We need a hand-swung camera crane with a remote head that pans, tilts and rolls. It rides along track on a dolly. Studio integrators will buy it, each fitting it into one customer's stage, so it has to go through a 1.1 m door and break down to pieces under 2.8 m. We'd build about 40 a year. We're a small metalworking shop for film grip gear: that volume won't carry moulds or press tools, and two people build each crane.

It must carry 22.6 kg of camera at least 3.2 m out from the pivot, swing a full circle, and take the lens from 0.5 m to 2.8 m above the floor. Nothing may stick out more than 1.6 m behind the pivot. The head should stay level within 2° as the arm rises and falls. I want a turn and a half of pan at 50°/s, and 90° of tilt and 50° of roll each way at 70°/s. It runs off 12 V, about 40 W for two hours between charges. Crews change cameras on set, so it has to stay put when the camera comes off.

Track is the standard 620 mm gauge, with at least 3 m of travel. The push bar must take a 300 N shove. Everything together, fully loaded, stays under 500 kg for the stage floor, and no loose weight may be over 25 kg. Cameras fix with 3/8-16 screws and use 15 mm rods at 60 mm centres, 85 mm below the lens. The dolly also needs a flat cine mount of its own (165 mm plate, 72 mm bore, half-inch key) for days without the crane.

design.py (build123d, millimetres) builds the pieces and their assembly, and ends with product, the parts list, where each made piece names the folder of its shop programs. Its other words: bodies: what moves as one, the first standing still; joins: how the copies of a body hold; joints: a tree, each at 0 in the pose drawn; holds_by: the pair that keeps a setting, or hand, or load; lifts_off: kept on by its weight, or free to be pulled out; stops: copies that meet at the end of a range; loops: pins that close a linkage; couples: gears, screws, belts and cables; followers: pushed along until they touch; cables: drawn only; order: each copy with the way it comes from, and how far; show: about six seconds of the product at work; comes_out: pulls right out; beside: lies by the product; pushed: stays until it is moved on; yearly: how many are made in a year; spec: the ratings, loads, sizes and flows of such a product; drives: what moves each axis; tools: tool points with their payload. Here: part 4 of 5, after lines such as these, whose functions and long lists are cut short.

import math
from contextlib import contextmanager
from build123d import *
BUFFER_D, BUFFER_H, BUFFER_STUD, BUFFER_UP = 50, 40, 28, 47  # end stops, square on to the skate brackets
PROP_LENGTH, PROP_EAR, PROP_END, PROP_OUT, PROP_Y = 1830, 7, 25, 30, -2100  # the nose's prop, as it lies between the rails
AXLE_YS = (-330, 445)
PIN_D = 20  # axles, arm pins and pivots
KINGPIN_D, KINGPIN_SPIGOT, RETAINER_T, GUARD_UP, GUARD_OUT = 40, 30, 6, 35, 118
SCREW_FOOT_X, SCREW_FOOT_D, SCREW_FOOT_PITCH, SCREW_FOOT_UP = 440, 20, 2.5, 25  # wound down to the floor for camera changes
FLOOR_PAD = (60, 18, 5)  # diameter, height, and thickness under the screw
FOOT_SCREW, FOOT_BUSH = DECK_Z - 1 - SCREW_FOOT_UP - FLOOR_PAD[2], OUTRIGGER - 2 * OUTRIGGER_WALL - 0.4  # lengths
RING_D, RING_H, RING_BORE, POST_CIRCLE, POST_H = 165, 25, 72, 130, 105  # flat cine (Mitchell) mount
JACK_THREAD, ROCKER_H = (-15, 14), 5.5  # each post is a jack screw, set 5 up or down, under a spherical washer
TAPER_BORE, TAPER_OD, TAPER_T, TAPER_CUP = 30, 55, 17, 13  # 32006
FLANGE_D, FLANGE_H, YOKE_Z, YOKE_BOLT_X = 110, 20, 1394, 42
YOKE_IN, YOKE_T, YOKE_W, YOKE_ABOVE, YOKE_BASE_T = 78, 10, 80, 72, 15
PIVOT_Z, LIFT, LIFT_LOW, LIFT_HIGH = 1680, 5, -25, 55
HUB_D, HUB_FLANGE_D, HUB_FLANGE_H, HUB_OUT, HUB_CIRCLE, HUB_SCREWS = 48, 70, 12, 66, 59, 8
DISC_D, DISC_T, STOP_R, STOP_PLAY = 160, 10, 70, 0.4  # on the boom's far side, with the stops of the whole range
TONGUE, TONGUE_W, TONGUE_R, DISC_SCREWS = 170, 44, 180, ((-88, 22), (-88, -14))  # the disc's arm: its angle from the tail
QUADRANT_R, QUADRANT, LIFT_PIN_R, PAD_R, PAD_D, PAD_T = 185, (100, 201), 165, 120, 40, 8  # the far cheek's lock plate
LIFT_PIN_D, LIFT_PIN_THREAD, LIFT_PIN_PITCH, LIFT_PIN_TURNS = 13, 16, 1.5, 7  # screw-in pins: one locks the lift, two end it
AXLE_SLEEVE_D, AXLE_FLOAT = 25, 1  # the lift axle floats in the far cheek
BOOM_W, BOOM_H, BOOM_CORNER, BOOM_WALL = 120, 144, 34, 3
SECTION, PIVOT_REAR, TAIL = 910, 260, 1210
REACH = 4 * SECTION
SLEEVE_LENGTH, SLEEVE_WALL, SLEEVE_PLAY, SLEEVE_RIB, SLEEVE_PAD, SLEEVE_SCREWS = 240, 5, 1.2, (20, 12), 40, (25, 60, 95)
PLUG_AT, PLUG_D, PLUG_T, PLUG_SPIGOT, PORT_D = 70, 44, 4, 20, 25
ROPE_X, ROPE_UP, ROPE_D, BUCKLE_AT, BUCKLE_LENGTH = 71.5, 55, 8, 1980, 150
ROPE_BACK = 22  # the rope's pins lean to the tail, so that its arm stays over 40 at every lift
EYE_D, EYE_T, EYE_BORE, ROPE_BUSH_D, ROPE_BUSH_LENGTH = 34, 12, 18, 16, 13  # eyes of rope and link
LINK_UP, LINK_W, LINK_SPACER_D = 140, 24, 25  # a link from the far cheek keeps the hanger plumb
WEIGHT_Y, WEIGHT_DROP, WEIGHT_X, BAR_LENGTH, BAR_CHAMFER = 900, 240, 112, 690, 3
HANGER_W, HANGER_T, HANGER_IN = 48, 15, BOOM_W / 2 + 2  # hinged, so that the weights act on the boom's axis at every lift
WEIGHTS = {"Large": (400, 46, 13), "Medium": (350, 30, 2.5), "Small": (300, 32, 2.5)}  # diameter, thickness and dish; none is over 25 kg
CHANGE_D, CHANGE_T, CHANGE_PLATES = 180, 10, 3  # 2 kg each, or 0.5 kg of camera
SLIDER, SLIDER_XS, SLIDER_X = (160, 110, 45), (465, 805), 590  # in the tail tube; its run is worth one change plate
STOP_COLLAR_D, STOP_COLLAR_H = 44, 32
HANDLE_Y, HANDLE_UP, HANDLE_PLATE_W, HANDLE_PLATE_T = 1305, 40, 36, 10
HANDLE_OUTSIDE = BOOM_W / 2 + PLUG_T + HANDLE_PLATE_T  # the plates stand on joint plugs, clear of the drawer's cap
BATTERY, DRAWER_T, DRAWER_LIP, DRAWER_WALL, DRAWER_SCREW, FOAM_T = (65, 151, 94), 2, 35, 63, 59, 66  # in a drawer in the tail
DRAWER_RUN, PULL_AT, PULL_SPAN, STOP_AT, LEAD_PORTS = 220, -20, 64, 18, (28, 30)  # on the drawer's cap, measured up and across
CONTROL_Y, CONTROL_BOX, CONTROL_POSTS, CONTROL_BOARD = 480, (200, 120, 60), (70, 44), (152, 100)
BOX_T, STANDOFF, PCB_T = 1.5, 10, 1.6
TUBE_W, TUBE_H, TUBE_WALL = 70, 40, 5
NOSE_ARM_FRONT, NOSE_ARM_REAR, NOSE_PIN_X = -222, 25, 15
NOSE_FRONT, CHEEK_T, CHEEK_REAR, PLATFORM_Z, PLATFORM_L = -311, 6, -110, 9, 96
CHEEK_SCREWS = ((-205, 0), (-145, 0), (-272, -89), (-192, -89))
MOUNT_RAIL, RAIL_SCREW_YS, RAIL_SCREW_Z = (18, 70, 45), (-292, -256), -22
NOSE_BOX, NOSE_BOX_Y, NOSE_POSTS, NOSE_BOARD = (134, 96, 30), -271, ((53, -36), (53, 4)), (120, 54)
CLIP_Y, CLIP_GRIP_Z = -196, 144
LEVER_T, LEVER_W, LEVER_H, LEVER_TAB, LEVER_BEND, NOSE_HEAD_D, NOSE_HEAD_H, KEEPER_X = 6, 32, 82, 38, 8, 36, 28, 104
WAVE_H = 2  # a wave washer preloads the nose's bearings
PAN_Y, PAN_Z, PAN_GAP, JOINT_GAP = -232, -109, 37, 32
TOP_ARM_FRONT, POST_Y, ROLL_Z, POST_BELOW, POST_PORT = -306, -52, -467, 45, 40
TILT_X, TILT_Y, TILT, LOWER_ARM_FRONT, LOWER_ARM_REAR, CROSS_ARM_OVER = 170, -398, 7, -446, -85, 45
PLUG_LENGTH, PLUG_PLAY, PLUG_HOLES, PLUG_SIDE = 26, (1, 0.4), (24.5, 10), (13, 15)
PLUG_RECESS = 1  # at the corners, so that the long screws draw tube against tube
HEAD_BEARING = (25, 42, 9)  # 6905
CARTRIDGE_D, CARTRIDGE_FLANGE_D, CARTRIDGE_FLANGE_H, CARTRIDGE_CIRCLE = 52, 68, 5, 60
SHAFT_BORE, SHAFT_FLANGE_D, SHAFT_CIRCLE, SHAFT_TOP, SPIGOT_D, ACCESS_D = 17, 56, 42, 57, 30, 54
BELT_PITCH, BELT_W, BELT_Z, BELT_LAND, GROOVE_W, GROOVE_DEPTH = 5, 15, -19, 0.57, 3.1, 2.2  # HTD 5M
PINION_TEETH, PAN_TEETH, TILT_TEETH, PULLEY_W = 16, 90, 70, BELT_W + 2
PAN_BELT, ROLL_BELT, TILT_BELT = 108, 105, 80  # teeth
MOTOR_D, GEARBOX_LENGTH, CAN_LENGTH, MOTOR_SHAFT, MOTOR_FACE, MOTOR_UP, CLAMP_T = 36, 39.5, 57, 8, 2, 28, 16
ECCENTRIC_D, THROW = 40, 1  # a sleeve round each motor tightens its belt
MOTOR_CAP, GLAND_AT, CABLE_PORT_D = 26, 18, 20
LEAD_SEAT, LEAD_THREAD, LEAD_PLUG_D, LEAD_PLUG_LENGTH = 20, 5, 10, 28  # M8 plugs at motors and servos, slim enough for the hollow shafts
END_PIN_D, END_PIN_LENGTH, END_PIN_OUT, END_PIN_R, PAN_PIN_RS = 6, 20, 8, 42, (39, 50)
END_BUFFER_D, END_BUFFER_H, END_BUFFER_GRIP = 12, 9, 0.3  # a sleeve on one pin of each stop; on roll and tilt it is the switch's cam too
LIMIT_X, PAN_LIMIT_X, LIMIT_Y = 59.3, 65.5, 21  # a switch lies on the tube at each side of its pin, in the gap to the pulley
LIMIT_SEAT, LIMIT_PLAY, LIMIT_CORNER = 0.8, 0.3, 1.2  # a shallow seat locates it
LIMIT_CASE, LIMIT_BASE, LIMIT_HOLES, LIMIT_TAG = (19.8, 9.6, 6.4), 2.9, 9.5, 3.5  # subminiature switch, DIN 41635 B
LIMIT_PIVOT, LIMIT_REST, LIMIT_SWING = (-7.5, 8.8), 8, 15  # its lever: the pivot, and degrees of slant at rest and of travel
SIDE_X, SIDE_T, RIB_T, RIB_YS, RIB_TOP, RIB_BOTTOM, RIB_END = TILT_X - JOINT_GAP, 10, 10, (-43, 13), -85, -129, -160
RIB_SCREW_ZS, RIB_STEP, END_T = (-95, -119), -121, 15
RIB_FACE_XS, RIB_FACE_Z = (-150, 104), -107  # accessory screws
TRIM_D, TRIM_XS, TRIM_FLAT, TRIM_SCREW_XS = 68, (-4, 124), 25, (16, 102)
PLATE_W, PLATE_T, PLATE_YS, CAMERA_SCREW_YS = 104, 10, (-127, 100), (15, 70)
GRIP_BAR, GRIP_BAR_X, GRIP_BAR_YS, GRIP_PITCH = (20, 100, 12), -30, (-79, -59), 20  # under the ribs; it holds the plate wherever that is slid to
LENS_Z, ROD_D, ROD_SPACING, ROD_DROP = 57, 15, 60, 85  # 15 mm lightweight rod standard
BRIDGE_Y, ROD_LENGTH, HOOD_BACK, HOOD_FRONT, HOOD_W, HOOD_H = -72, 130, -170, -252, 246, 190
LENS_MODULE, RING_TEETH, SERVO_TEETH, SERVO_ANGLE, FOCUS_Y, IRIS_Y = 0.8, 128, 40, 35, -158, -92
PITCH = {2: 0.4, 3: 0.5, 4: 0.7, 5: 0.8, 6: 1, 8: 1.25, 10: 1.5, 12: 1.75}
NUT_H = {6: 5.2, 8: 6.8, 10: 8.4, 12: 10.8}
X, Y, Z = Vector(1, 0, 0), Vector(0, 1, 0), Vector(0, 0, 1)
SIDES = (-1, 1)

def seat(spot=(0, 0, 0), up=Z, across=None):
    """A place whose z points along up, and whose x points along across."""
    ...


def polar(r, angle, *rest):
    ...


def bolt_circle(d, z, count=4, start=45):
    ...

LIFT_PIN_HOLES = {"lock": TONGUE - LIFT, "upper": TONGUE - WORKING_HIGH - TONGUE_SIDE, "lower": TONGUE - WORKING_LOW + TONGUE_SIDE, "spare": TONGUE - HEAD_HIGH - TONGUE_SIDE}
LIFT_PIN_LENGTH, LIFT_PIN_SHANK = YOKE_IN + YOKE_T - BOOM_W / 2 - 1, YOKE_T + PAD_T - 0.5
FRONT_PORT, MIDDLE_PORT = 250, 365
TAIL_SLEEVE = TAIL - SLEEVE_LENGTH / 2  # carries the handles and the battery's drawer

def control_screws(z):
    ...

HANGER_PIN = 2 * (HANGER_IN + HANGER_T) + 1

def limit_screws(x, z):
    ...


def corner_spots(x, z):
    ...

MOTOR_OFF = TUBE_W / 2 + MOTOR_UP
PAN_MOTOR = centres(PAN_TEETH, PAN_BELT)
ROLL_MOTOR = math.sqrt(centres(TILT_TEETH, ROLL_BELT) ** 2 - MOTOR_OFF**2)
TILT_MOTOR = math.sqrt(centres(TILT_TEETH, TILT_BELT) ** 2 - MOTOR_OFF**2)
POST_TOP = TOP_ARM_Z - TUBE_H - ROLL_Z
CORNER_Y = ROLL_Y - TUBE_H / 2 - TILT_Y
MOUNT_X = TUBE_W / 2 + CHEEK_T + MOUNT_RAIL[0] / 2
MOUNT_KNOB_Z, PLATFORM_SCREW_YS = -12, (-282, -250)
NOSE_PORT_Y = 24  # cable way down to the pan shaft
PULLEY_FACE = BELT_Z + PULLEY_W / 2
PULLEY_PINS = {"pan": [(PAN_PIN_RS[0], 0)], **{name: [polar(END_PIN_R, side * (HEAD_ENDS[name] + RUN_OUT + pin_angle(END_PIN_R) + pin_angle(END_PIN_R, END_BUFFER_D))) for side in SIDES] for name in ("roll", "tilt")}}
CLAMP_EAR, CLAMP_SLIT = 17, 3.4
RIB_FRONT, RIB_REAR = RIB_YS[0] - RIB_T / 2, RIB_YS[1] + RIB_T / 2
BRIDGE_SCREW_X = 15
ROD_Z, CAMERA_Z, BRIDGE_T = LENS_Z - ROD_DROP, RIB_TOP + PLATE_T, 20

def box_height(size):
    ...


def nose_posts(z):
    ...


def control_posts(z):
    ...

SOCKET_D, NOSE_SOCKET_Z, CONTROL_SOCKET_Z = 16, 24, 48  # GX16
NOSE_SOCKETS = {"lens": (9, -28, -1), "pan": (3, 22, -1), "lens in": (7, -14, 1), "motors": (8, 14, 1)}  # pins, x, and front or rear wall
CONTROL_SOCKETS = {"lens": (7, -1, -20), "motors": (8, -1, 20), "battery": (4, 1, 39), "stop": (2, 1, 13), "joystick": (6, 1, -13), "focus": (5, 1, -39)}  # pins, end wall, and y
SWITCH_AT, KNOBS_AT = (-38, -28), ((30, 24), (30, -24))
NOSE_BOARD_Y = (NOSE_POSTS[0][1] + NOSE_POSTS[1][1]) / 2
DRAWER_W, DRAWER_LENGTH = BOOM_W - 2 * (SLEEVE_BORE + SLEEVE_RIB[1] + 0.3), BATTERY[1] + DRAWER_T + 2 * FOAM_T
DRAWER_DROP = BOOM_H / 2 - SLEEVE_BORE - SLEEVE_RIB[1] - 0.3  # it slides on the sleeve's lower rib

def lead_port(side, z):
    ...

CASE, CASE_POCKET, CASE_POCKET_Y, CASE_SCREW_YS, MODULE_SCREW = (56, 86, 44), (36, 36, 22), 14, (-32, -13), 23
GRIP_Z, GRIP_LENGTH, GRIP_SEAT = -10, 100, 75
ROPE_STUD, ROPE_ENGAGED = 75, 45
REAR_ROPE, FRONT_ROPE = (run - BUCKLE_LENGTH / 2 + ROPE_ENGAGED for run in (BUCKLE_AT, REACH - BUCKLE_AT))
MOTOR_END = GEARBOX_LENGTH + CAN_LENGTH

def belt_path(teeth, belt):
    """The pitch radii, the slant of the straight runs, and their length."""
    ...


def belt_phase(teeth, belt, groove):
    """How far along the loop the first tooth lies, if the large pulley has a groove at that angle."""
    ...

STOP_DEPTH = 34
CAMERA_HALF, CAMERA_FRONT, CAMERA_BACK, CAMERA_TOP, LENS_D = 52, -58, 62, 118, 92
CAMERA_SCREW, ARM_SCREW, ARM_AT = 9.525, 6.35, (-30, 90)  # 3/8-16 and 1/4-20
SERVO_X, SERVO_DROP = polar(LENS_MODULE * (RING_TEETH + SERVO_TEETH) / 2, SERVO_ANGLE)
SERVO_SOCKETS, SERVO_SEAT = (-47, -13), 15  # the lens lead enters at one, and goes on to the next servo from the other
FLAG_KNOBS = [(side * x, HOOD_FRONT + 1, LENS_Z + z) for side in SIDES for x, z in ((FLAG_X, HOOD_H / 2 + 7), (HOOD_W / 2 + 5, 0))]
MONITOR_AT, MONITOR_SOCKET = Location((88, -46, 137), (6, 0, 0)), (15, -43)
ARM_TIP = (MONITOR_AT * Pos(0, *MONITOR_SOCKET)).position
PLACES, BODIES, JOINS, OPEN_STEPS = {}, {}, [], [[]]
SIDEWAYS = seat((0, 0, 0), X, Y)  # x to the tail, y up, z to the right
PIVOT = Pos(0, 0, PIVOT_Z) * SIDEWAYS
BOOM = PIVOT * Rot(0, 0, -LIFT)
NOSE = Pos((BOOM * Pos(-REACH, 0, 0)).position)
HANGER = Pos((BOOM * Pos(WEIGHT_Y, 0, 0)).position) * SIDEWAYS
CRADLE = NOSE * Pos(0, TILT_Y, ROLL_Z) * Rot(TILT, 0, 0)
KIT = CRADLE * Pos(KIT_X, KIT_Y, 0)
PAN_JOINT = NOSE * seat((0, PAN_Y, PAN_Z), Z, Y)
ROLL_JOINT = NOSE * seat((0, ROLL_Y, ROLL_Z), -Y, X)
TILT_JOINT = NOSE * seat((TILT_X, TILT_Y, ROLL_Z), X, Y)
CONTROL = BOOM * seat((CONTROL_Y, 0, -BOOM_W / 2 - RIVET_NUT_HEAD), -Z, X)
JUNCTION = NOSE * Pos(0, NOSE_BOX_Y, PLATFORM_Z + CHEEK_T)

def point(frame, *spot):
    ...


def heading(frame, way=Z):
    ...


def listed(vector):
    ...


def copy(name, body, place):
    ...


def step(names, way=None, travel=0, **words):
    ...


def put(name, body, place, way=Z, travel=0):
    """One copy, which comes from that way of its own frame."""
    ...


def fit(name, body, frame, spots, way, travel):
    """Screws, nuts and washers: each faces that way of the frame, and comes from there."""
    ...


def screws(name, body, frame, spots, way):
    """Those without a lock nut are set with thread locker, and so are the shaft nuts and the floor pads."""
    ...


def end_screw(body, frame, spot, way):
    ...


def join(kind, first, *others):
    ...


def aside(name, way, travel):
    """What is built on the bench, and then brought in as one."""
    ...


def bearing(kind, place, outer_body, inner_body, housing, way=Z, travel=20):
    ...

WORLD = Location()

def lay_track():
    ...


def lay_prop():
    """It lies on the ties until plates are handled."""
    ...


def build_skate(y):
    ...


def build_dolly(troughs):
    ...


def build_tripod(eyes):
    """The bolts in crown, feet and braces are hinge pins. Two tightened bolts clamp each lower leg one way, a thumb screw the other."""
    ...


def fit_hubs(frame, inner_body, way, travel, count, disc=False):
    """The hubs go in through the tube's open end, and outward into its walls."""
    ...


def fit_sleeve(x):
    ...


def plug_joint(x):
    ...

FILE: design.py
LIFT_PINS = {name: PIVOT * seat(polar(LIFT_PIN_R, LIFT_PIN_HOLES[name], -YOKE_IN - YOKE_T - out * LIFT_PIN_TURNS * LIFT_PIN_PITCH), -Z) for name, out in (("lock", 1), ("upper", 0), ("lower", 0))}


def fit_lift_lock():
    """The lever is the drag, and holds the boom at any lift; the lock pin holds it while the camera, or a pair of plates at a time, is changed."""
    stud = BOOM * Rot(0, 0, TONGUE) * seat((PAD_R, 0, -YOKE_IN), -Z, -X)
    put("Brake pad", "boom", stud * Pos(0, 0, -PAD_T), -X, 100)
    put("Brake pad", "boom", stud * Pos(0, 0, YOKE_T), Z, 10)
    put("Large washer M12", "boom", stud * Pos(0, 0, YOKE_T + PAD_T), Z, 10)
    put("Lift lever", "boom", stud * Pos(0, 0, YOKE_T + PAD_T + 3), Z, 42)
    for name, place in LIFT_PINS.items():
        put("Lift pin", name + " pin", place, Z, LIFT_PIN_LENGTH + 2)


def build_boom():
    forward, cheek = heading(BOOM, -X), YOKE_IN + YOKE_T
    with aside("yoke", Z, 30):
        base = put("Yoke base", "yoke", Pos(0, 0, YOKE_Z))
        cheeks = [put(name, "yoke", PIVOT * Pos(0, 0, z), Y, 20) for name, z in (("Rope cheek", YOKE_IN), ("Lock cheek", -cheek))]
        join("weld", base, *cheeks)
        join("weld", cheeks[1], put("Stop pin", "yoke", PIVOT * Pos(0, -STOP_R, -cheek), -Z, 30))
    screws("Hexagon bolt M10x30", "yoke", WORLD, [(side * YOKE_BOLT_X, 0, YOKE_Z + YOKE_BASE_T) for side in SIDES], Z)
    screws("Star knob M10x30", "yoke", WORLD, [(0, 0, YOKE_Z + YOKE_BASE_T)], Z)
    with aside("pivot tube", Z, 200):
        put("Pivot tube", "boom", BOOM)
        fit_hubs(BOOM, "yoke", X, PIVOT_REAR + 50, HUB_SCREWS, disc=True)
        fit_sleeve(PIVOT_REAR)
        fit("Axle spacer", "yoke", PIVOT, [(0, 0, HUB_OUT)], Z, 10)
    fit("Axle sleeve", "yoke", PIVOT, [(0, 0, -HUB_OUT)], -Z, 30)
    put("Lift axle", "yoke", PIVOT, Z, 2 * cheek + 5)
    end_screw("yoke", PIVOT, (0, 0, -cheek - AXLE_FLOAT), -Z)
    fit_lift_lock()
    with aside("tail tube", -forward, SLEEVE_LENGTH / 2 + 10):
        tail = put("Tail tube", "boom", BOOM)
        join("crimp", tail, *fit("Rivet nut", "boom", CONTROL, control_screws(0), Z, 18))
        put("Joint sleeve", "boom", BOOM * Pos(TAIL_SLEEVE, 0, 0), X, SLEEVE_LENGTH + 5)
        for side, z in ((-1, -HANDLE_OUTSIDE), (1, HANDLE_OUTSIDE - HANDLE_PLATE_T)):
            fit("Joint plug", "boom", BOOM, [(TAIL_SLEEVE + k * PLUG_AT, 0, side * BOOM_W / 2) for k in SIDES], Z * side, 10)
            put("Handle plate", "boom", BOOM * Pos(0, 0, z), Z * side, 10)
            screws("Cap screw M8x35", "boom", BOOM, [(TAIL_SLEEVE - PLUG_AT, 0, side * HANDLE_OUTSIDE)], Z * side)
        slider = BOOM * Pos(SLIDER_X, BOOM_WALL - BOOM_H / 2, 0)
        put("Sliding weight", "trim", slider, -X, SLIDER_X + SLIDER[0] - PIVOT_REAR)
        fit("Large washer M8", "trim", slider, [(0, -BOOM_WALL, 0)], -Y, 10)
        screws("Thumb screw M8x25", "trim", slider, [(0, -BOOM_WALL - 2, 0)], -Y)
    plug_joint(PIVOT_REAR)
    for k in (1, 2, 3):
        tube = BOOM * Pos(-(k + 1) * SECTION, 0, 0)
        with aside(f"boom section {k}", forward, SLEEVE_LENGTH / 2 + 10):
            section = put("Middle tube" if k < 3 else "Front tube", "boom", tube)
            fit_sleeve(-k * SECTION)
            join("snap", section, *fit("Port plug", "boom", tube, [(MIDDLE_PORT if k < 3 else FRONT_PORT, 0, BOOM_W / 2)], Z, 10))
            if k == 3:
                fit_hubs(tube, "nose", -X, 120, HUB_SCREWS // 2)
        plug_joint(-k * SECTION)


def build_nose():
    side_on, cheek = NOSE * SIDEWAYS, TUBE_W / 2 + CHEEK_T
    with aside("nose arm", -Y, 120):
        put("Nose arm", "nose", NOSE * seat((0, 0, -TUBE_H / 2), Z, Y))
        put("Pivot block", "nose", NOSE * seat((0, 0, 0), Z, Y), X, 60)
    with aside("nose shaft", X, 160):
        shaft = put("Nose shaft", "nose", side_on)
        join("weld", shaft, put("Level lever", "nose", side_on * seat((0, 0, YOKE_IN), Z, Y), -Z, 160))
        put("Axle spacer", "nose", side_on * Pos(0, 0, HUB_OUT), -Z, 150)
    fit("Wave washer", "nose", side_on, [(0, 0, -HUB_OUT)], -Z, 10)
    end_screw("nose", side_on, (0, 0, -HUB_OUT - WAVE_H), -Z)
    fit("Cap screw M8x35", "nose", NOSE, [(side * NOSE_PIN_X, 0, TUBE_H / 2) for side in SIDES], Z, 100)
    rope = PIVOT * Pos(ROPE_BACK, ROPE_UP, ROPE_X) * Rot(0, 0, 180 - LIFT)
    with aside("levelling rope", Z, 60):
        join("press", put("Rear rope", "rope", rope), put("Plain bush", "rope", rope * Pos(0, 0, -EYE_T / 2), Z, 15))
        put("Turnbuckle nut", "rope", rope * seat((BUCKLE_AT - BUCKLE_LENGTH / 2, 0, 0), -X), -Z, ROPE_STUD)
        put("Turnbuckle", "rope", rope * seat((BUCKLE_AT, 0, 0), X), Z, ROPE_ENGAGED + 5)
        with aside("front rope", heading(rope, X), ROPE_ENGAGED + 5):
            join("press", put("Front rope", "rope", rope * Pos(REACH, 0, 0) * Rot(0, 0, 180)), put("Plain bush", "rope", rope * Pos(REACH, 0, -EYE_T / 2), Z, 15))
            put("Turnbuckle nut", "rope", rope * seat((BUCKLE_AT + BUCKLE_LENGTH / 2, 0, 0), X), -Z, ROPE_STUD)
        for body, frame in (("yoke", PIVOT), ("nose", side_on)):
            put("Rope bush", body, frame * seat((ROPE_BACK, ROPE_UP, YOKE_IN), -Z), Z, 20)
    screws("Cap screw M10x20", "yoke", PIVOT, [(ROPE_BACK, ROPE_UP, YOKE_IN + YOKE_T)], Z)
    screws("Cap screw M10x20", "nose", side_on, [(ROPE_BACK, ROPE_UP, YOKE_IN + LEVER_T)], Z)
    screws("Hexagon bolt M8x80", "nose", side_on, [(0, LEVER_H, KEEPER_X)], Y)
    for side, z in ((-1, -cheek), (1, TUBE_W / 2)):
        put("Nose cheek", "nose", side_on * Pos(0, 0, z), Z * side, 15)
        screws("Button screw M5x12", "nose", NOSE, [(side * cheek, y, z) for y, z in CHEEK_SCREWS[:2]], X * side)
        put("Mount rail", "nose", NOSE * Pos(side * MOUNT_X, 0, 0), X * side, 15)
        for name, y in zip(("Cap screw M6x25", "Thumb screw M6x25"), RAIL_SCREW_YS):
            screws(name, "nose", NOSE, [(side * (cheek + MOUNT_RAIL[0]), y, RAIL_SCREW_Z)], X * side)


def fit_plug(body, tube, end, inward):
    put("Tube plug", body, tube * seat((end, 0, TUBE_H / 2), X * inward, Y), -Z, PLUG_LENGTH + 5)
    for z, way in ((0, -Z), (TUBE_H, Z)):
        screws("Button screw M5x16", body, tube, [(end + inward * PLUG_SIDE[1], side * PLUG_SIDE[0], z) for side in SIDES], way)


DRIVES = {}  # each head joint's motor, shaft, pinion, pulley and belt, and the places of shaft and motor
HEAD_STOPS = []  # joint, end, and the two copies that meet there
LIMITS = {}  # by joint and side: the switch's place, its lever's body, pivot and copy, and the cam
HEAD_JOINTS = {  # frame, body of the housing, body of the shaft, teeth, belt, the motor clamp's place, the pulley's turn
    "pan": (PAN_JOINT, "nose", "pan", PAN_TEETH, PAN_BELT, (PAN_MOTOR, 0), 0),
    "roll": (ROLL_JOINT, "roll", "pan", TILT_TEETH, ROLL_BELT, (ROLL_MOTOR, MOTOR_OFF), 0),
    "tilt": (TILT_JOINT, "roll", "cradle", TILT_TEETH, TILT_BELT, (TILT_MOTOR, MOTOR_OFF), TILT),
}


def motor_angle(name):
    """The sleeve stands half way through its setting, with its throw across the belt."""
    x, y = HEAD_JOINTS[name][5]
    return math.degrees(math.atan2(y, x) + THROW / math.hypot(x, y))


def belt_of(name):
    """Teeth of pulley and belt, and the angle of a groove from the line to the motor."""
    *_, teeth, belt, _, turn = HEAD_JOINTS[name]
    return teeth, belt, turn - motor_angle(name)


def fit_buffers(body, frame, pins, feet, way):
    buffers = fit("End buffer", body, frame, feet, way, END_BUFFER_H + 2)
    for pin, buffer in zip(pins, buffers):
        join("press", pin, buffer)
    return buffers

def fit_limits(name):
    """Each lever trails, with its roller toward the tube's pin."""
    (frame, body, *_), x, t = HEAD_JOINTS[name], PAN_LIMIT_X if name == "pan" else LIMIT_X, LIMIT_CASE[2]
    switches = []
    for k, side in enumerate(SIDES, 1):
        place, moves = frame * seat((x, side * LIMIT_Y, LIMIT_SEAT - t / 2), Z * -side, Y * -side), f"{name} limit {k}"
        pivot = place * Pos(*LIMIT_PIVOT) * Rot(0, 0, LIMIT_REST)
        case, lever = copy("Limit switch", body, place), copy("Switch lever", moves, pivot)
        step([case, lever], heading(frame, -Z), 10)
        switches.append((place, moves, pivot, lever))
    screws("Cap screw M2x10", body, frame, limit_screws(x, LIMIT_SEAT - t), -Z)
    return switches


def build_joint(name, tube):
    """Cartridge, shaft, end stops, limit switches, pulley and motor, in a tube that lies on the bench."""
    frame, outer, inner, teeth, belt, (x, y), turn = HEAD_JOINTS[name]
    top, turned = TUBE_H + CARTRIDGE_FLANGE_H, frame * Rot(0, 0, turn)
    housing = put("Bearing housing", outer, frame, Z, top + 5)
    screws("Button screw M4x10", outer, frame, bolt_circle(CARTRIDGE_CIRCLE, top), Z)
    rings = [bearing("Head bearing", frame, outer, inner, housing, -Z)]
    put("Bearing spacer", inner, frame * Pos(0, 0, HEAD_BEARING[2]), Z, top)
    rings.append(bearing("Head bearing", frame * Pos(0, 0, top - HEAD_BEARING[2]), outer, inner, housing))
    join("press", put("Head shaft", inner, turned, -Z, SHAFT_TOP + 5), *rings)
    fit("Shaft nut M25", inner, turned, [(0, 0, top)], Z, 20)
    inset = END_PIN_LENGTH / 2 - END_PIN_OUT
    fixed = fit("End pin", outer, frame, [(PAN_PIN_RS[1] if name == "pan" else END_PIN_R, 0, inset)], -Z, END_PIN_LENGTH)[0]
    join("press", tube, fixed)
    switches = fit_limits(name)
    if name == "pan":
        fit_buffers(outer, frame, [fixed], [(PAN_PIN_RS[1], 0, 0)], -Z)
        ring = put("Stop ring", "stop ring", frame * Pos(0, 0, PULLEY_FACE), -Z, 15)
    with aside(name + " pulley", heading(frame, -Z), 15):
        pulley = put("Pan pulley" if name == "pan" else "Tilt pulley", inner, turned)
        pins = fit("End pin", inner, turned, [(*spot, PULLEY_FACE - inset) for spot in PULLEY_PINS[name]], Z, END_PIN_LENGTH)
        join("press", pulley, *pins)
        cams = 2 * [ring] if name == "pan" else fit_buffers(inner, turned, pins, [(*spot, PULLEY_FACE) for spot in PULLEY_PINS[name]], Z)
    for side, switch, cam in zip(SIDES, switches, cams):
        LIMITS[name, side] = (*switch, cam)
        HEAD_STOPS.append((name, -side if name == "tilt" else side, [*pins, cam] if name == "pan" else [cam, fixed]))
    facing, screw = (Rot(0, 0, 0), "Cap screw M5x50") if y else (Rot(0, 0, -90), "Cap screw M5x55")
    mount, line = frame * Pos(x, y, MOTOR_FACE) * facing, frame * Rot(0, 0, motor_angle(name))
    _, small, c, a, run = belt_path(teeth, belt)
    clamp = put("Motor clamp", outer, mount, Y, 10)
    screws(screw, outer, mount, [(PLUG_HOLES[0], CLAMP_EAR, CLAMP_T / 2)], Y)
    sleeve = put("Motor sleeve", outer, line * Pos(c, -THROW, MOTOR_FACE) * Rot(0, 0, 90), Z, CLAMP_T + 2)
    can = frame * Pos(polar(c, motor_angle(name), MOTOR_FACE)) * Rot(0, 0, 0 if y else -155)  # pan's socket looks out behind the nose cheek
    groove = math.degrees(math.pi / 2 - a - (belt_phase(*belt_of(name)) - run) / small) % (360 / PINION_TEETH)
    output = line * Pos(c, 0, MOTOR_FACE) * Rot(180, 0, -groove)
    motor, shaft = copy("Gear motor", outer, can * Rot(180, 0, 0)), copy("Motor shaft", f"{name} motor", output)
    step([motor, shaft, copy("Motor cap", outer, can * Rot(180, 0, 0))], heading(frame), 45)
    join("clamp", clamp, sleeve)
    join("clamp", sleeve, motor)
    pinch = (-PLUG_HOLES[0], CLAMP_EAR, CLAMP_T / 2)
    if name == "tilt":
        put("Clamping lever", outer, mount * seat(pinch, Y, -X), Z, 52)
    else:
        screws(screw, outer, mount, [pinch], Y)
    pinion = put("Pinion", f"{name} motor", output * Pos(0, 0, 3), Z, 25)
    screws("Set screw M4x5", f"{name} motor", output, [(MOTOR_SHAFT / 2 + 4, 0, 7)], X)
    loop = copy(f"{name.title()} belt", outer, line * Pos(0, 0, BELT_Z))
    step([loop], in_place="wound")  # endless, and slipped over the wheels with the sleeve turned slack
    DRIVES[name] = (motor, shaft, pinion, pulley, loop, output, can)


def build_head():
    top_arm = PAN_JOINT * Pos(0, 0, -PAN_GAP - TUBE_H)
    post = ROLL_JOINT * Pos(0, 0, -JOINT_GAP - TUBE_H) * Rot(0, 0, 90)
    inside = bolt_circle(SHAFT_CIRCLE, TUBE_H - TUBE_WALL)
    with aside("pan unit", -Z, 150):
        tube = put("Pan tube", "nose", PAN_JOINT)
        fit_plug("nose", PAN_JOINT, NOSE_FRONT - PAN_Y, 1)
        fit_plug("nose", PAN_JOINT, PAN_MOTOR - MOTOR_UP, -1)
        build_joint("pan", tube)
        arm = put("Top arm", "pan", top_arm, -Z, TUBE_H)
        fit("Cap screw M5x40", "pan", top_arm, inside, -Z, 80)
        join("press", arm, put("Grommet", "pan", top_arm, -Z, 10))
        put("Crush block", "pan", top_arm * Pos(POST_Y - PAN_Y, 0, TUBE_H / 2), X, 50)
        with aside("drop post", -Z, 20):
            join("press", put("Drop post", "pan", post), put("Port grommet", "pan", post * Pos(POST_TOP - POST_PORT - 4, 0, TUBE_H), Z, 10))
            fit_plug("pan", post, POST_TOP - PLUG_RECESS, -1)
        screws("Cap screw M5x55", "pan", top_arm, corner_spots(POST_Y - PAN_Y, TUBE_H), Z)
    for side in SIDES:
        screws("Button screw M5x12", "nose", NOSE, [(side * (TUBE_W / 2 + CHEEK_T), y, z) for y, z in CHEEK_SCREWS[2:]], X * side)
    front = NOSE * seat((0, NOSE_FRONT, 0), -Y, X)
    put("Front plate", "nose", front, Z, 15)
    screws("Cap screw M5x20", "nose", front, [(x, PAN_Z + TUBE_H / 2 + y, CHEEK_T) for y, x, _ in corner_spots(0, 0)], Z)
    screws("Thumb screw M5x16", "nose", front, [(side * MOUNT_X, MOUNT_KNOB_Z, CHEEK_T) for side in SIDES], Z)
    with aside("roll unit", -Y, 60):
        tube = put("Cross arm", "roll", ROLL_JOINT)
        fit_plug("roll", ROLL_JOINT, TILT_X - PLUG_RECESS, -1)
        build_joint("roll", tube)
    fit("Cap screw M5x35", "pan", post, inside, -Z, 70)
    with aside("tilt unit", X, 220):
        tube = put("Lower arm", "roll", TILT_JOINT)
        put("Crush block", "roll", TILT_JOINT * Pos(CORNER_Y, 0, TUBE_H / 2), X, 60)
        build_joint("tilt", tube)
        plate = CRADLE * Pos(SIDE_X - SIDE_T, 0, 0) * SIDEWAYS
        put("Side plate", "cradle", plate, -Z, 15)
        screws("Countersunk screw M5x40", "cradle", plate, bolt_circle(SHAFT_CIRCLE, 0), -Z)
    screws("Cap screw M5x55", "roll", TILT_JOINT, corner_spots(CORNER_Y, TUBE_H), Z)


LENS_DRIVES = {"focus": (FOCUS_Y, 1), "iris": (IRIS_Y, -1)}  # the ring's place, and the servo's side


def servo_place(name):
    y, side = LENS_DRIVES[name]
    return KIT * seat((side * SERVO_X, y, LENS_Z - SERVO_DROP), Y * -side, X * side)


def build_cradle():
    corners = [(y, z) for y in RIB_YS for z in RIB_SCREW_ZS]
    ribs = [put("Cradle rib", "cradle", CRADLE * seat((0, y + RIB_T / 2, 0), -Y, X), -X, 20) for y in RIB_YS]
    screws("Button screw M5x20", "cradle", CRADLE, [(SIDE_X, y, z) for y, z in corners], X)
    screws("Cap screw M5x10", "cradle", CRADLE, [(x, RIB_FRONT, RIB_FACE_Z) for x in RIB_FACE_XS], -Y)
    put("Cradle end", "cradle", CRADLE * Pos(RIB_END - END_T, 0, 0) * SIDEWAYS, -Z, 10)
    screws("Button screw M5x25", "cradle", CRADLE, [(RIB_END - END_T, y, z) for y, z in corners], -X)
    with aside("camera plate", heading(KIT), 20):
        put("Camera plate", "cradle", KIT * Pos(0, 0, RIB_TOP))
        put("Rod bracket", "cradle", KIT * Pos(0, BRIDGE_Y, 0), Z, 20)
        screws("Countersunk screw M5x20", "cradle", KIT, [(side * BRIDGE_SCREW_X, BRIDGE_Y, RIB_TOP) for side in SIDES], -Z)
    under = RIB_BOTTOM - GRIP_BAR[2]
    put("Clamp bar", "cradle", KIT * Pos(GRIP_BAR_X, sum(GRIP_BAR_YS) / 2, under), -Z, 20)
    screws("Cap screw M6x65", "cradle", KIT, [(GRIP_BAR_X, y, under) for y in GRIP_BAR_YS], -Z)
    rods = [put("Lens rod", "cradle", KIT * seat((side * ROD_SPACING / 2, BRIDGE_Y + BRIDGE_T / 2, ROD_Z), -Y), Z, 30) for side in SIDES]
    for side in SIDES:
        screws("Set screw M5x10", "cradle", KIT, [(side * (ROD_SPACING / 2 + ROD_D / 2 + 10), BRIDGE_Y, ROD_Z)], X * side)
    kit = [copy(name, "cradle", KIT * place) for name, place in (("Camera", WORLD), ("Camera battery", WORLD), ("Monitor arm", WORLD), ("Camera monitor", MONITOR_AT), ("Monitor screen", MONITOR_AT), ("Lens", seat((0, CAMERA_FRONT, LENS_Z), -Y)))]
    kit += [copy("Lens ring", name + " ring", KIT * seat((0, y, LENS_Z), Y * -side, X * side) * Rot(0, 0, -SERVO_ANGLE)) for name, (y, side) in LENS_DRIVES.items()]
    step(kit, heading(KIT), 40)
    fit("Camera screw", "cradle", KIT, [(0, y, RIB_TOP) for y in CAMERA_SCREW_YS], -Z, 70)
    for name, rod in (("iris", rods[0]), ("focus", rods[1])):
        servo = copy("Lens servo", "cradle", servo_place(name))
        gear = copy("Servo gear", name + " servo", servo_place(name) * Rot(0, 0, 180 - SERVO_ANGLE + 180 / SERVO_TEETH))
        side = LENS_DRIVES[name][1]
        step([servo, gear], heading(KIT, -Y), 120, turn={"at": listed(point(KIT, side * ROD_SPACING / 2, 0, ROD_Z)), "axis": listed(heading(KIT, Y * side)), "angle": 20})
        join("clamp", servo, rod)
    box = [copy(name, "cradle", KIT) for name in ("Matte box", "Filter")]
    step(box, heading(KIT, -Y), 40)
    screws("Thumb screw M4x8", "cradle", KIT, FLAG_KNOBS, -Y)
    join("clamp", box[0], *rods)
    trim = CRADLE * Pos(0, RIB_YS[0], RIB_BOTTOM - TRIM_FLAT) * SIDEWAYS
    put("Trim weight", "cradle", trim, -Y, 20)
    fit("Cap screw M5x35", "cradle", trim, [(0, TRIM_FLAT - 25, x) for x in TRIM_SCREW_XS], -Y, 80)
    join("clamp", ribs[0], put("Super clamp", "cradle", CRADLE * Pos(-38, RIB_YS[0], RIB_BOTTOM), -Z, 40))


SOCKETS = {}  # each socket's place and pins, by its box and its lead


def fit_socket(body, lead, pins, place):
    """From inside the wall, whose inner face is at that place."""
    put(f"Socket {pins} pin", body, place, -Z, 14)
    put("Panel nut M16", body, place * Pos(0, 0, BOX_T), Z, 14)
    SOCKETS[body, lead] = (place, pins)


LEAD_PLUGS = {}


def plug_head():
    for name, (_, body, *_) in HEAD_JOINTS.items():
        LEAD_PLUGS[name] = (body, DRIVES[name][6] * seat((0, LEAD_SEAT, MOTOR_END - GLAND_AT), Y))
        put("Lead plug", *LEAD_PLUGS[name], Z, LEAD_THREAD + 2)
    for name, leads in (("focus", ("focus", "onward")), ("iris", ("iris", "spare"))):
        for lead, z in zip(leads, SERVO_SOCKETS):
            place = servo_place(name) * seat((0, -SERVO_SEAT, z), -Y)
            LEAD_PLUGS[lead] = ("cradle", place)
            plug = copy("Socket cap" if lead == "spare" else "Lead plug", "cradle", place)
            step([plug], path=[listed(heading(place, Z * (LEAD_THREAD + 2))), listed(heading(place, X * 100)), listed(heading(KIT, Y * -200))])


def build_boxes():
    board, panel = BOX_T + STANDOFF, box_height(CONTROL_BOX)
    put("Platform", "nose", JUNCTION * Pos(0, 0, -CHEEK_T), Z, 20)
    screws("Countersunk screw M5x16", "nose", NOSE, [(side * MOUNT_X, y, PLATFORM_Z + CHEEK_T) for side in SIDES for y in PLATFORM_SCREW_YS], Z)
    put("Nose tray", "nose", JUNCTION, Z, 20)
    join("press", "Platform-1", put("Port grommet", "nose", JUNCTION * Pos(0, NOSE_PORT_Y, BOX_T), Z, 10))
    fit("Standoff M3x10 male", "nose", JUNCTION, nose_posts(BOX_T), Z, 10)
    put("Nose board", "nose", JUNCTION * Pos(0, NOSE_BOARD_Y, board), Z, 40)
    for lead, (pins, x, wall) in NOSE_SOCKETS.items():
        fit_socket("nose", lead, pins, JUNCTION * seat((x, wall * (NOSE_BOX[1] / 2 - BOX_T), NOSE_SOCKET_Z), Y * wall))
    fit("Standoff M3x30 male", "nose", JUNCTION, nose_posts(board + PCB_T), Z, 10)
    put("Nose cover", "nose", JUNCTION * seat((0, 0, box_height(NOSE_BOX)), -Z, -X), -Z, 50)
    screws("Button screw M3x6", "nose", JUNCTION, nose_posts(box_height(NOSE_BOX)), Z)
    with aside("control tray", -X, 20):
        put("Control tray", "boom", CONTROL)
        fit("Standoff M3x10", "boom", CONTROL, control_posts(BOX_T), Z, 10)
        screws("Button screw M3x6", "boom", CONTROL, control_posts(0), -Z)
    screws("Button screw M6x16", "boom", CONTROL, control_screws(BOX_T), Z)
    put("Control board", "boom", CONTROL * Pos(0, 0, board), Z, 70)
    for lead, (pins, wall, y) in CONTROL_SOCKETS.items():
        fit_socket("boom", lead, pins, CONTROL * seat((wall * (CONTROL_BOX[0] / 2 - BOX_T), y, CONTROL_SOCKET_Z), X * wall))
    fit("Standoff M3x60 male", "boom", CONTROL, control_posts(board + PCB_T), Z, 10)
    with aside("control cover", -X, panel + 5):
        put("Control cover", "boom", CONTROL * seat((0, 0, panel), -Z, X))
        put("Power switch", "boom", CONTROL * Pos(*SWITCH_AT, panel - BOX_T), -Z, 20)
        fit("Panel nut M6", "boom", CONTROL, [(*SWITCH_AT, panel)], Z, 20)
        for spot in KNOBS_AT:
            pot = put("Potentiometer", "boom", CONTROL * Pos(*spot, panel - BOX_T), -Z, 20)
            fit("Panel nut M7", "boom", CONTROL, [(*spot, panel)], Z, 20)
            join("press", pot, *fit("Control knob", "boom", CONTROL, [(*spot, panel - BOX_T + 7)], Z, 12))
    screws("Button screw M3x6", "boom", CONTROL, control_posts(panel), Z)
    for (body, _), (place, pins) in SOCKETS.items():
        put(f"Cable plug {pins} pin", body, place, Z, 12)
    clip = NOSE * Pos(0, CLIP_Y, 0)
    jaws = copy("Spring clamp", "nose", clip)
    step([jaws, *[copy("Clamp grip", "nose", clip * Pos(0, 0, CLIP_GRIP_Z) * Rot(0, 0, turn)) for turn in (0, 180)]], Z, 60)
    join("clamp", jaws, "Nose arm-1")


HANDLES = [BOOM * seat((HANDLE_Y, HANDLE_UP, side * (HANDLE_OUTSIDE + CASE[0] / 2)), Y, Z) for side in SIDES]
TAIL_CAP = BOOM * seat((TAIL, 0, 0), X, Y)


def fit_tail():
    drawer = BOOM * seat((TAIL, -DRAWER_DROP, 0), Y, Z)
    with aside("battery drawer", heading(BOOM, X), DRAWER_LENGTH + 5):
        tray, cap = put("Battery tray", "boom", drawer), put("Tail cap", "boom", TAIL_CAP, Z, 10)
        join("weld", tray, cap)
        join("press", cap, *fit("Lead grommet", "boom", TAIL_CAP, [lead_port(side, DRAWER_T) for side in SIDES], Z, 10))
        fit("Stop button", "boom", TAIL_CAP, [(STOP_AT, 0, DRAWER_T)], Z, STOP_DEPTH + 3)  # between the grips
        fit("Panel nut M16", "boom", TAIL_CAP, [(STOP_AT, 0, 0)], -Z, STOP_DEPTH + 3)
        put("Drawer pull", "boom", TAIL_CAP * Pos(PULL_AT, 0, DRAWER_T), Z, 10)
        screws("Button screw M4x10", "boom", TAIL_CAP, [(PULL_AT, side * PULL_SPAN / 2, 0) for side in SIDES], -Z)
        join("glue", cap, put("Foam pad", "boom", TAIL_CAP * Pos(PULL_AT - 6, 0, -FOAM_T), -Z, 10))
        join("glue", tray, put("Foam pad", "boom", TAIL_CAP * Pos(PULL_AT - 6, 0, DRAWER_T - DRAWER_LENGTH), Z, 10))
        join("rests", put("Battery", "boom", drawer * Pos(0, -FOAM_T - BATTERY[1] / 2, DRAWER_T), Z, 130), tray)  # gripped between the foam blocks
    screws("Thumb screw M5x16", "boom", TAIL_CAP, [(side * DRAWER_SCREW, 0, DRAWER_T) for side in SIDES], Z)
    for side, handle, module in zip(SIDES, HANDLES, ("Joystick", "Focus control")):
        screws("Cap screw M8x40", "boom", BOOM, [(TAIL_SLEEVE + PLUG_AT, 0, side * HANDLE_OUTSIDE)], Z * side)
        put("Handle case", "boom", handle, X * side, 20)
        screws("Cap screw M8x65", "boom", handle, [(side * CASE[0] / 2, y, 0) for y in CASE_SCREW_YS], X * side)
        fit("Grip", "boom", handle, [(0, CASE[1] / 2, GRIP_Z)], Y, 15)
        fit("Cap screw M10x90", "boom", handle, [(0, CASE[1] / 2 + GRIP_SEAT, GRIP_Z)], Y, GRIP_LENGTH + 20)
        fit(module, "boom", handle, [(0, CASE_POCKET_Y, CASE[2] / 2)], Z, 25)
        screws("Button screw M3x8", "boom", handle, [(k * MODULE_SCREW, CASE_POCKET_Y, CASE[2] / 2 + 2) for k in SIDES], Z)
    end = YOKE_IN + YOKE_T + 18
    fit("Threaded rod M12x280", "yoke", PIVOT, [(0, 0, end + 265)], Z, 25)
    fit("Nut M12", "yoke", PIVOT, [(0, 0, end)], Z, 270)
    fit("Nut M12", "yoke", PIVOT, [(0, 0, end + 240 - NUT_H[12])], Z, 40)
    put("Operator monitor", "yoke", PIVOT * Pos(0, 0, end + 240), Z, 30)
    fit("Nut M12", "yoke", PIVOT, [(0, 0, end + 248)], Z, 20)


LINK = PIVOT * Pos(0, LINK_UP, -YOKE_IN - YOKE_T - (ROPE_BUSH_LENGTH + EYE_T) / 2) * Rot(0, 0, -LIFT)
BAR = HANGER * Pos(0, -WEIGHT_DROP, 0)
STACKS = [BAR * seat((0, 0, 0), Z * side, Y) for side in SIDES]


def fit_hanger():
    pin, cheek = BOOM * Pos(WEIGHT_Y, 0, 0), YOKE_IN + YOKE_T
    with aside("hanger", -Z, LINK_UP + BOOM_H):
        spacer = put("Hanger spacer", "hanger", BAR * Pos(0, 0, -HANGER_IN))
        for side, name in zip(SIDES, ("Link hanger", "Weight hanger")):
            place = HANGER * seat((0, 0, side * HANGER_IN), Z * side, X * side)
            hanger = put(name, "hanger", place, Z, 10)
            join("weld", hanger, spacer)
            join("press", hanger, put("Flanged bush", "hanger", place, -Z, HANGER_T + 2))
    put("Hanger pin", "boom", pin, Z, HANGER_PIN + 5)
    for side in SIDES:
        fit("Retaining disc", "boom", pin, [(0, 0, side * HANGER_PIN / 2)], Z * side, 10)
        screws("Cap screw M12x25", "boom", pin, [(0, 0, side * (HANGER_PIN / 2 + RETAINER_T))], Z * side)
    fit("Link spacer", "hanger", HANGER, [(0, LINK_UP, -HANGER_IN - HANGER_T)], -Z, 15)
    with aside("hanger link", -X, 20):
        link = put("Hanger link", "link", LINK)
        join("press", link, *fit("Plain bush", "link", LINK, [(0, 0, 0), (WEIGHT_Y, 0, 0)], Z, 15))
    for body, frame, screw, inside in (("yoke", PIVOT, "Cap screw M10x20", YOKE_IN), ("hanger", HANGER, "Cap screw M10x40", HANGER_IN)):
        fit("Rope bush", body, frame, [(0, LINK_UP, -cheek)], -Z, 20)
        screws(screw, body, frame, [(0, LINK_UP, -inside)], Z)
    put("Weight bar", "hanger", BAR, Z, BAR_LENGTH)
    for stack in STACKS:
        put("Weight spacer", "hanger", stack * Pos(0, 0, HANGER_IN + HANGER_T), Z, BAR_LENGTH / 2)


def hang_plates(size, x):
    """One at each end of the bar, from x outward. Gives the place of the next pair."""
    t = WEIGHTS[size][1]
    for stack in STACKS:
        put(f"{size} weight", "hanger", stack * Pos(0, 0, x + t / 2), Z, BAR_LENGTH / 2 - x + 10)
    return x + t


def close_stacks(start):
    for stack in STACKS:
        x = start
        for _ in range(CHANGE_PLATES):
            put("Change plate", "hanger", stack * Pos(0, 0, x), Z, BAR_LENGTH / 2 - x + 10)
            x += CHANGE_T
        put("Weight collar", "hanger", stack * Pos(0, 0, x), Z, BAR_LENGTH / 2 - x + 10)
        screws("Thumb screw M8x25", "hanger", stack, [(PIN_D / 2 + 25, 0, x + STOP_COLLAR_H / 2)], X)


def assemble():
    """The lock pin stays in from the first boom section to the last plate. Nose and tail are loaded in turns,
    and stripped in the reverse order, with the prop under the nose: the head without plates would tip the dolly."""
    lay_track()
    lay_prop()
    build_tripod(build_dolly([build_skate(y) for y in AXLE_YS]))
    build_boom()
    fit_hanger()
    x = hang_plates("Large", WEIGHT_X)
    build_nose()
    build_head()
    x = hang_plates("Medium", x)
    build_cradle()
    build_boxes()
    plug_head()
    fit_tail()
    close_stacks(hang_plates("Small", x))


assemble()

# ---------------------------------------------------------------- what each piece is

ALU, ALU_SHEET, STAINLESS, STEEL = "aluminium 6061-T6", "aluminium 5052-H32", "stainless steel 304", "structural steel S355"
BLACK, ANODISED, GRAPHITE, BRIGHT = "#17171a paint", "#17171a anodised aluminium", "#45434a anodised aluminium", "stainless steel"

MADE = {
    (STAINLESS, "polished stainless steel"): ["Rail"],
    (STAINLESS, "dark grey steel"): ["Tie"],
    (STAINLESS, BRIGHT): ["Side beam", "Cross beam", "Post beam", "Outrigger", "Wheel head", "Beam cap", "Lift handle", "Wheel leg", "Retaining disc", "Wheel axle", "Arm pin", "Guard stud", "Rear housing", "Push post", "Push bar", "Arm plate", "Arm cover", "Foot pad", "Arm spacer", "Tie sleeve", "Brake disc", "Backing bar", "Clamp bar", "Axle sleeve", "Hanger pin", "Rope bush", "Foot bush"],
    ("alloy steel 42CrMo4", "zinc steel"): ["Spindle", "Lift axle", "Lift pin", "Nose shaft"],
    ("steel C45", "zinc steel"): ["Weight bar", "Foot screw"],
    (STEEL, BLACK): ["Level lever", "Hanger link", "Change plate", "Sliding weight"],
    ("stainless steel 303", BRIGHT): ["Head shaft", "Levelling post"],
    (ALU, "aluminium"): ["Rail joiner", "Rail plug", "Buffer saddle", "Trough", "Skate bracket", "Swivel pad", "Levelling block", "Lower ring", "Top ring", "Lower leg", "Leg plug", "Axle spacer", "Hub spacer", "Link spacer", "Boom hub", "Joint sleeve", "Tube plug", "Crush block", "Pivot block", "Bearing housing", "Bearing spacer", "Motor clamp", "Motor sleeve", "Pan pulley", "Lens rod", "Weight collar", "Floor pad", "Nose prop", "Prop end"],
    ("acetal (POM)", "black plastic"): ["Stop ring"],
    (ALU, ANODISED): ["Foot", "Upper leg", "Leg collar", "Crown", "Brace", "Brace hub", "Strap plate", "Strap spacer", "Swing housing", "Swing clamp", "Pivot tube", "Middle tube", "Front tube", "Tail tube", "Joint plug", "Weight hanger", "Link hanger", "Hanger spacer", "Weight spacer", "Nose arm", "Nose cheek", "Mount rail", "Pan tube", "Top arm", "Cross arm", "Lower arm", "Tilt pulley", "Camera plate", "Rod bracket", "Trim weight", "Handle plate", "Handle case", "Grip"],
    (ALU, GRAPHITE): ["Front plate", "Platform", "Drop post", "Side plate", "Cradle rib"],
    (ALU_SHEET, "#8d8782 paint"): ["Nose tray"],
    (ALU_SHEET, BLACK): ["Nose cover", "Control tray", "Control cover", "Battery tray", "Tail cap"],
    (STEEL, "#2b2a2c paint"): ["Yoke base", "Rope cheek", "Lock cheek", "Stop pin", "Cradle end"],
    ("cast iron", "#55554f paint"): ["Large weight", "Medium weight", "Small weight"],
    ("plywood", "#4a433f paint"): ["Deck board", "Side board"],
    ("plywood", "beech"): ["Shim"],
    ("phenolic laminate", "brown plastic"): ["Brake pad"],
    ("FR4", "green"): ["Control board", "Nose board"],
}


def thread(d, pitch, start, end, male=True, x=0, y=0):
    return {"male": male, "d": d, "pitch": pitch, "from": [x, y, start], "to": [x, y, end]}


def unit(name, material, finish, grams, *threads, **words):
    return {"bought": name, "material": material, "finish": finish, "grams": grams, **({"threads": list(threads)} if threads else {}), **words}


def arm_thread(spot, length, male=True):
    return {"male": male, "d": ARM_SCREW, "pitch": 1.27, "from": listed(spot), "to": listed(Vector(spot) + X * length)}


def lead_thread(out, z):
    return {"male": True, "d": 8, "pitch": 1, "from": [0, -out, z], "to": [0, -out - LEAD_THREAD, z]}


def rope_stud(length):
    return {"male": True, "d": 12, "pitch": 1.75, "from": [length - ROPE_STUD, 0, 0], "to": [length, 0, 0]}


SKATE, WHEEL, TAPER = "skate wheel 66 x 30, polyurethane 95A, with two 608 bearings", "dolly wheel 220 x 58, solid rubber tyre, with two 6004 bearings", "taper roller bearing 32006, 30 x 55 x 17"
STRAP, MOTOR, SERVO = "ratchet strap 25 mm, 400 daN, with soft rope shackles", "planetary gear motor 36 mm, 100:1, 12 V, 60 rpm free, 3 N m at 2 A, thermal cut-out, M8 socket, output in two ball bearings for 400 N", "lens servo 6.5 V, 0.4 A, 0.25 N m, 40 rpm, with 15 mm rod clamp, two M8 sockets and module 0.8 gear"
LIMIT = "subminiature microswitch DIN 41635 B, changeover, 10 A at 14 V DC, solder tags, roller lever: 1 N, 2 mm to trip, 1.8 mm overtravel"
BALL = "sealed deep groove ball bearing 6905, 25 x 42 x 9"
DOUBLE_ROW = "sealed double row angular contact ball bearing 3004, 20 x 42 x 16"
CAMERA, HOOD, CLIP = "cinema camera kit with geared lens, battery and monitor", "matte box 4 x 5.65 with 15 mm rod clamp", "spring clamp 225 mm with plastic grips"
BOUGHT = {
    "Spring pin": unit("spring pin ISO 8752 5x30", "spring steel", "black steel", 3),
    "End pin": unit("spring pin ISO 8752 6x20", "spring steel", "black steel", 3),
    "End buffer": unit("polyurethane buffer sleeve 12 x 9, 90 Shore A, for a 6 mm pin", "polyurethane rubber", "black rubber", 1),
    "Limit switch": unit(LIMIT, "PBT-GF30", "black plastic", 1.8),
    "Switch lever": unit(LIMIT, "stainless spring steel 301", "steel", 0.3),
    "Buffer": unit("cellular polyurethane crane buffer 50 x 40 with M10x28 stud, 100 J", "polyurethane rubber", "black rubber", 95, thread(10, 1.5, 0, -BUFFER_STUD)),
    "Skate wheel": unit(SKATE, "polyurethane rubber", "#dd9a48 plastic", 100),
    "Skate bearings": unit(SKATE, "bearing steel 100Cr6", "steel", 32),
    "Tyre": unit(WHEEL, "rubber", "#2f2b2b rubber", 1550),
    "Wheel rim": unit(WHEEL, "aluminium A356", "aluminium", 800),
    "Wheel bearings": unit(WHEEL, "bearing steel 100Cr6", "steel", 220),

    **{f"Large washer M{d}": unit(f"large washer ISO 7093 M{d}", "stainless steel 304", BRIGHT, grams) for d, grams in ((8, 6), (12, 22))},
    "Spherical washer": unit("spherical washer and conical seat DIN 6319 C and D, for M8", "stainless steel 304", BRIGHT, 6),
    "Bar plug": unit("ribbed push-in plug for 25 x 2 tube", "HDPE", "grey plastic", 4),
    "Deck socket": unit("flanged drive-in bush for a 25 mm hole, bore 20", "stainless steel 304", BRIGHT, 30),
    "Cross knob": unit("cross knob 50, M8x15 stud, DIN 6335", "aluminium on a steel stud", "aluminium", 45, thread(8, 1.25, 0, -15)),
    "Eye bolt": unit("eye bolt DIN 580 M8x30", "steel C15", "zinc steel", 60, thread(8, 1.25, 0, -30)),
    "Front strap": unit(STRAP, "polyester fabric", "#f2701e fabric", 25, flexible=True),
    "Rear strap": unit(STRAP, "polyester fabric", "#f2701e fabric", 30, flexible=True),
    "Strap loop": unit(STRAP, "polyester fabric", "black fabric", 5),
    "Strap ratchet": unit(STRAP, "steel", "dark grey steel", 170),
    "Taper bearing outer ring": unit(TAPER, "bearing steel 100Cr6", "ground steel", 56),
    "Taper bearing inner ring": unit(TAPER, "bearing steel 100Cr6", "ground steel", 114),
    "Boom bearing outer ring": unit(DOUBLE_ROW, "bearing steel 100Cr6", "ground steel", 58),
    "Boom bearing inner ring": unit(DOUBLE_ROW, "bearing steel 100Cr6", "ground steel", 33),
    "Head bearing outer ring": unit(BALL, "bearing steel 100Cr6", "ground steel", 26),
    "Head bearing inner ring": unit(BALL, "bearing steel 100Cr6", "ground steel", 16),
    "Shaft nut M30": unit("slotted shaft nut KM6, M30x1.5", "steel", "steel", 43, thread(30, 1.5, 0, 7, False)),
    "Shaft nut M25": unit("slotted shaft nut KM5, M25x1.5", "steel", "steel", 25, thread(25, 1.5, 0, 7, False)),
    **{f"Thumb screw M{d}x{n}": unit(f"knurled thumb screw DIN 464 M{d}x{n}", "stainless steel 303", BRIGHT, grams, thread(d, PITCH[d], 0, -n)) for d, n, grams in ((4, 8, 8), (5, 16, 16), (6, 12, 27), (6, 25, 30), (8, 25, 60))},
    "Star knob M10x30": unit("star knob 50, M10x30 stud, DIN 6336", "PA6-GF30 on a steel stud", "black plastic", 50, thread(10, 1.5, 0, -30)),
    "Rivet nut": unit("flat head rivet nut M6, for a 9 mm hole and 0.5 to 3 mm of wall", "stainless steel 304", BRIGHT, 4, thread(6, 1, -7.5, -15.5, False), set=True),
    "Flanged bush": unit("flanged plain bush ISO 3547 20 x 23 x 16.5, PTFE lined", "steel and bronze", "bronze", 16),
    "Clamping lever": unit("adjustable clamping lever M5x50, lever 50 mm", "zinc on a steel stud", "dark grey steel", 40, thread(5, 0.8, -25, -50)),
    "Swing lever": unit("adjustable clamping lever M8 x 40, lever 63 mm, zinc", "zinc on a steel stud", BLACK, 88, thread(8, 1.25, 0, -40)),
    "Lift lever": unit("adjustable clamping lever M12 x 40, lever 108 mm, zinc", "zinc on a steel stud", BLACK, 292, thread(12, 1.75, 0, -40)),
    "Plain bush": unit("wrapped plain bush ISO 3547 16 x 18 x 12, PTFE lined", "steel and bronze", "bronze", 5),
    "Wave washer": unit("wave spring washer 20.5 x 26, 3.5 high when free, 150 N at 2", "spring steel", "black steel", 1),
    "Port plug": unit("snap-in hole plug 25 mm", "PA6", "black plastic", 3),
    **{name: unit(f"stainless wire rope 8 mm, compacted 1x19, swaged eye and M12 stud, {length:.0f} long", "stainless steel 316", "dark grey steel", round(0.32 * length + 390, -1), rope_stud(length)) for name, length in (("Rear rope", REAR_ROPE), ("Front rope", FRONT_ROPE))},
    "Turnbuckle": unit("closed turnbuckle body M12 x 150, right and left hand", "stainless steel 316", BRIGHT, 190, thread(12, 1.75, -75, -5, False), thread(12, 1.75, 5, 75, False)),
    "Turnbuckle nut": unit("thin lock nut ISO 4035 M12, one right and one left hand", "stainless steel 316", BRIGHT, 8, thread(12, 1.75, 0, 6, False)),
    "Gear motor": unit(MOTOR, "steel and zinc", "steel", 360),
    "Motor cap": unit(MOTOR, "PA6-GF30", "black plastic", 37, lead_thread(LEAD_SEAT, GLAND_AT - MOTOR_END)),
    "Motor shaft": unit(MOTOR, "steel C45", "steel", 11),
    "Pinion": unit("timing pulley HTD 5M, 16 teeth, 15 mm belt, bore 8", ALU, "aluminium", 25, {"male": False, "d": 4, "pitch": 0.7, "from": [4, 0, 4], "to": [8.5, 0, 4]}),
    **{f"{name} belt": unit(f"timing belt HTD 5M, high-power grade, {BELT_W} wide, endless, {teeth * BELT_PITCH} long", "rubber", "black rubber", teeth / 4, flexible=True) for name, teeth in (("Pan", PAN_BELT), ("Roll", ROLL_BELT), ("Tilt", TILT_BELT))},
    "Camera": unit(CAMERA, "aluminium", BLACK, 3400, *[thread(CAMERA_SCREW, 1.5875, CAMERA_Z, CAMERA_Z + 10, False, 0, y) for y in CAMERA_SCREW_YS], arm_thread((CAMERA_HALF, *ARM_AT), -9, False)),
    "Camera battery": unit(CAMERA, "PC-ABS", "black plastic", 1000),
    "Monitor arm": unit(CAMERA, "aluminium", "#303034 paint", 220, arm_thread((CAMERA_HALF, *ARM_AT), -7), arm_thread(ARM_TIP, 7)),
    "Camera monitor": unit(CAMERA, "aluminium", BLACK, 450, arm_thread((0, *MONITOR_SOCKET), 9, False)),
    "Monitor screen": unit(CAMERA, "acrylic", "#eef4ff plastic", 12),
    "Lens": unit(CAMERA, "aluminium and glass", BLACK, 1300),
    "Lens ring": unit(CAMERA, "aluminium", "#303034 paint", 55),
    "Camera screw": unit("camera screw 3/8-16 x 17", "stainless steel 303", BRIGHT, 20, thread(CAMERA_SCREW, 1.5875, -5, -17)),
    "Lens servo": unit(SERVO, "aluminium", BLACK, 170, *[lead_thread(SERVO_SEAT, z) for z in SERVO_SOCKETS]),
    "Servo gear": unit(SERVO, "stainless steel 303", "steel", 45),
    "Matte box": unit(HOOD, "carbon fibre and aluminium", "#4a4541 plastic", 1200, *[{"male": False, "d": 4, "pitch": 0.7, "from": [x, y, z], "to": [x, y + 10, z]} for x, y, z in FLAG_KNOBS]),
    "Filter": unit(HOOD, "acrylic", "#0e0c0e plastic", 80),  # resin ND filter
    "Super clamp": unit("grip clamp with two locking knobs", "aluminium", BLACK, 430),
    "Spring clamp": unit(CLIP, "spring steel", "zinc steel", 330),
    "Clamp grip": unit(CLIP, "PVC", "#f7941e plastic", 10),
    "Grommet": unit("push-in cable grommet for a 54 mm hole, bore 22", "rubber", "black rubber", 30),
    "Port grommet": unit("push-in cable grommet for a 20 mm hole, bore 14", "rubber", "black rubber", 2),
    "Lead grommet": unit("push-in strain relief grommet for a 12 mm hole and 6 mm cable", "rubber", "black rubber", 1),
    "Foam pad": unit("self-adhesive foam block 36 x 50 x 75", "EPDM foam", "black rubber", 16),
    "Drawer pull": unit("bow handle 8 mm, 64 between M4 holes", "aluminium", "aluminium", 15, *[thread(4, 0.7, 0, 10, False, 0, side * PULL_SPAN / 2) for side in SIDES]),
    **{f"Socket {pins} pin": unit(f"GX16 keyed panel socket, {pins} pins, 5 A a pin", "zinc alloy, nickel plated", "nickel", 12, thread(16, 1, 0, 11.5)) for _, pins in SOCKETS.values()},
    **{f"Cable plug {pins} pin": unit(f"GX16 keyed cable plug, {pins} pins, 5 A a pin", "zinc alloy, nickel plated", "nickel", 20, thread(16, 1, 5, 11.5, False)) for _, pins in SOCKETS.values()},
    "Lead plug": unit("M8 keyed cable plug, 4 pins, 4 A a pin", "TPU and brass", "black plastic", 6, thread(8, 1, 0, LEAD_THREAD, False)),
    "Socket cap": unit("screw cap for an M8 socket", "PA6", "black plastic", 1, thread(8, 1, 0, LEAD_THREAD, False)),
    **{f"Panel nut M{d}": unit(f"panel nut M{d}x{pitch}", "brass", "nickel", d / 10, thread(d, pitch, 0, 2, False)) for d, pitch in ((6, 0.75), (7, 0.75), (16, 1))},
    "Stop button": unit("emergency stop button 16 mm, twist to release, 1 NC, 24 V 1 A", "PA6", "#d01818 plastic", 25, thread(16, 1, 0, -12)),
    "Power switch": unit("toggle switch M6, on-off, 28 V 3 A", "brass and phenolic", "nickel", 5, thread(6, 0.75, 0, 8)),
    "Potentiometer": unit("potentiometer 16 mm, 10k linear", "zinc and phenolic", "zinc steel", 7, thread(7, 0.75, 0, 6.5)),
    "Control knob": unit("push-on control knob 20 mm, 6 mm shaft", "ABS", "black plastic", 4),
    "Standoff M3x10": unit("hexagon standoff M3x10, female", "brass", "nickel", 1.6, thread(3, 0.5, 0, 10, False)),
    **{f"Standoff M3x{n} male": unit(f"hexagon standoff M3x{n}, male-female", "brass", "nickel", 0.22 * n, thread(3, 0.5, 0, -6), thread(3, 0.5, n - 6, n, False)) for n in (10, 30, 60)},
    "Battery": unit("sealed lead battery 12 V 9 Ah, 151 x 65 x 94, with a lead and a 15 A fuse in it", "ABS", "#77776f plastic", 2700),
    "Joystick": unit("three-axis thumb joystick, 10k, spring centred", "PA6", "black plastic", 45),
    "Focus control": unit("concentric focus and iris potentiometer with knob, 10k", "PA6", "black plastic", 45),
    "Operator monitor": unit("field monitor 11 inch, 12 V 10 W, with hanger", "ABS", "black plastic", 900),
}
STANDARDS = {"Cap screw": "ISO4762", "Button screw": "ISO7380", "Countersunk screw": "ISO10642", "Hexagon bolt": "ISO4017", "Set screw": "ISO4026", "Threaded rod": "ROD", "Lock nut": "ISO7040", "Nut": "ISO4032", "Thin nut": "ISO4035", "Washer": "ISO7089"}
CUT_THREADS = {
    "Spindle": [thread(TAPER_BORE, 1.5, -10, -0.5)],
    "Head shaft": [thread(HEAD_BEARING[0], 1.5, TUBE_H + CARTRIDGE_FLANGE_H + 2, SHAFT_TOP)],
    "Lift pin": [thread(LIFT_PIN_THREAD, LIFT_PIN_PITCH, -LIFT_PIN_SHANK, -3)],
    "Lock cheek": [thread(LIFT_PIN_THREAD, LIFT_PIN_PITCH, 0, YOKE_T, False, *polar(LIFT_PIN_R, angle)) for angle in LIFT_PIN_HOLES.values()],
    "Guard stud": [thread(10, 1.5, -20, -3)],
    "Foot screw": [thread(SCREW_FOOT_D, SCREW_FOOT_PITCH, 0, FOOT_SCREW)],
    "Foot bush": [thread(SCREW_FOOT_D, SCREW_FOOT_PITCH, 0, FOOT_BUSH, False)],
    "Floor pad": [thread(SCREW_FOOT_D, SCREW_FOOT_PITCH, FLOOR_PAD[2], FLOOR_PAD[1], False)],
    "Prop end": [thread(SCREW_FOOT_D, SCREW_FOOT_PITCH, 0, PROP_END, False)],
    "Levelling post": [thread(10, 1.5, *JACK_THREAD)],
    "Lower ring": [thread(10, 1.5, 0, RING_H, False, x, y) for x, y, _ in bolt_circle(POST_CIRCLE, 0)],
    "Wheel leg": [{"male": False, "d": 10, "pitch": 1.5, "from": [0, -KINGPIN_D / 2, GUARD_UP], "to": [0, KINGPIN_D / 2, GUARD_UP]}],
}


def pieces():
    made = {name: {"folder": name.lower().replace(" ", "_"), "material": material, "finish": finish} for (material, finish), names in MADE.items() for name in names}
    for name, threads in CUT_THREADS.items():
        made[name]["threads"] = threads
    kinds = {name: name.rpartition(" ") for name in PLACES}
    return made | BOUGHT | {name: {"bought": f"{STANDARDS[kind]} {size}"} for name, (kind, _, size) in kinds.items() if kind in STANDARDS}
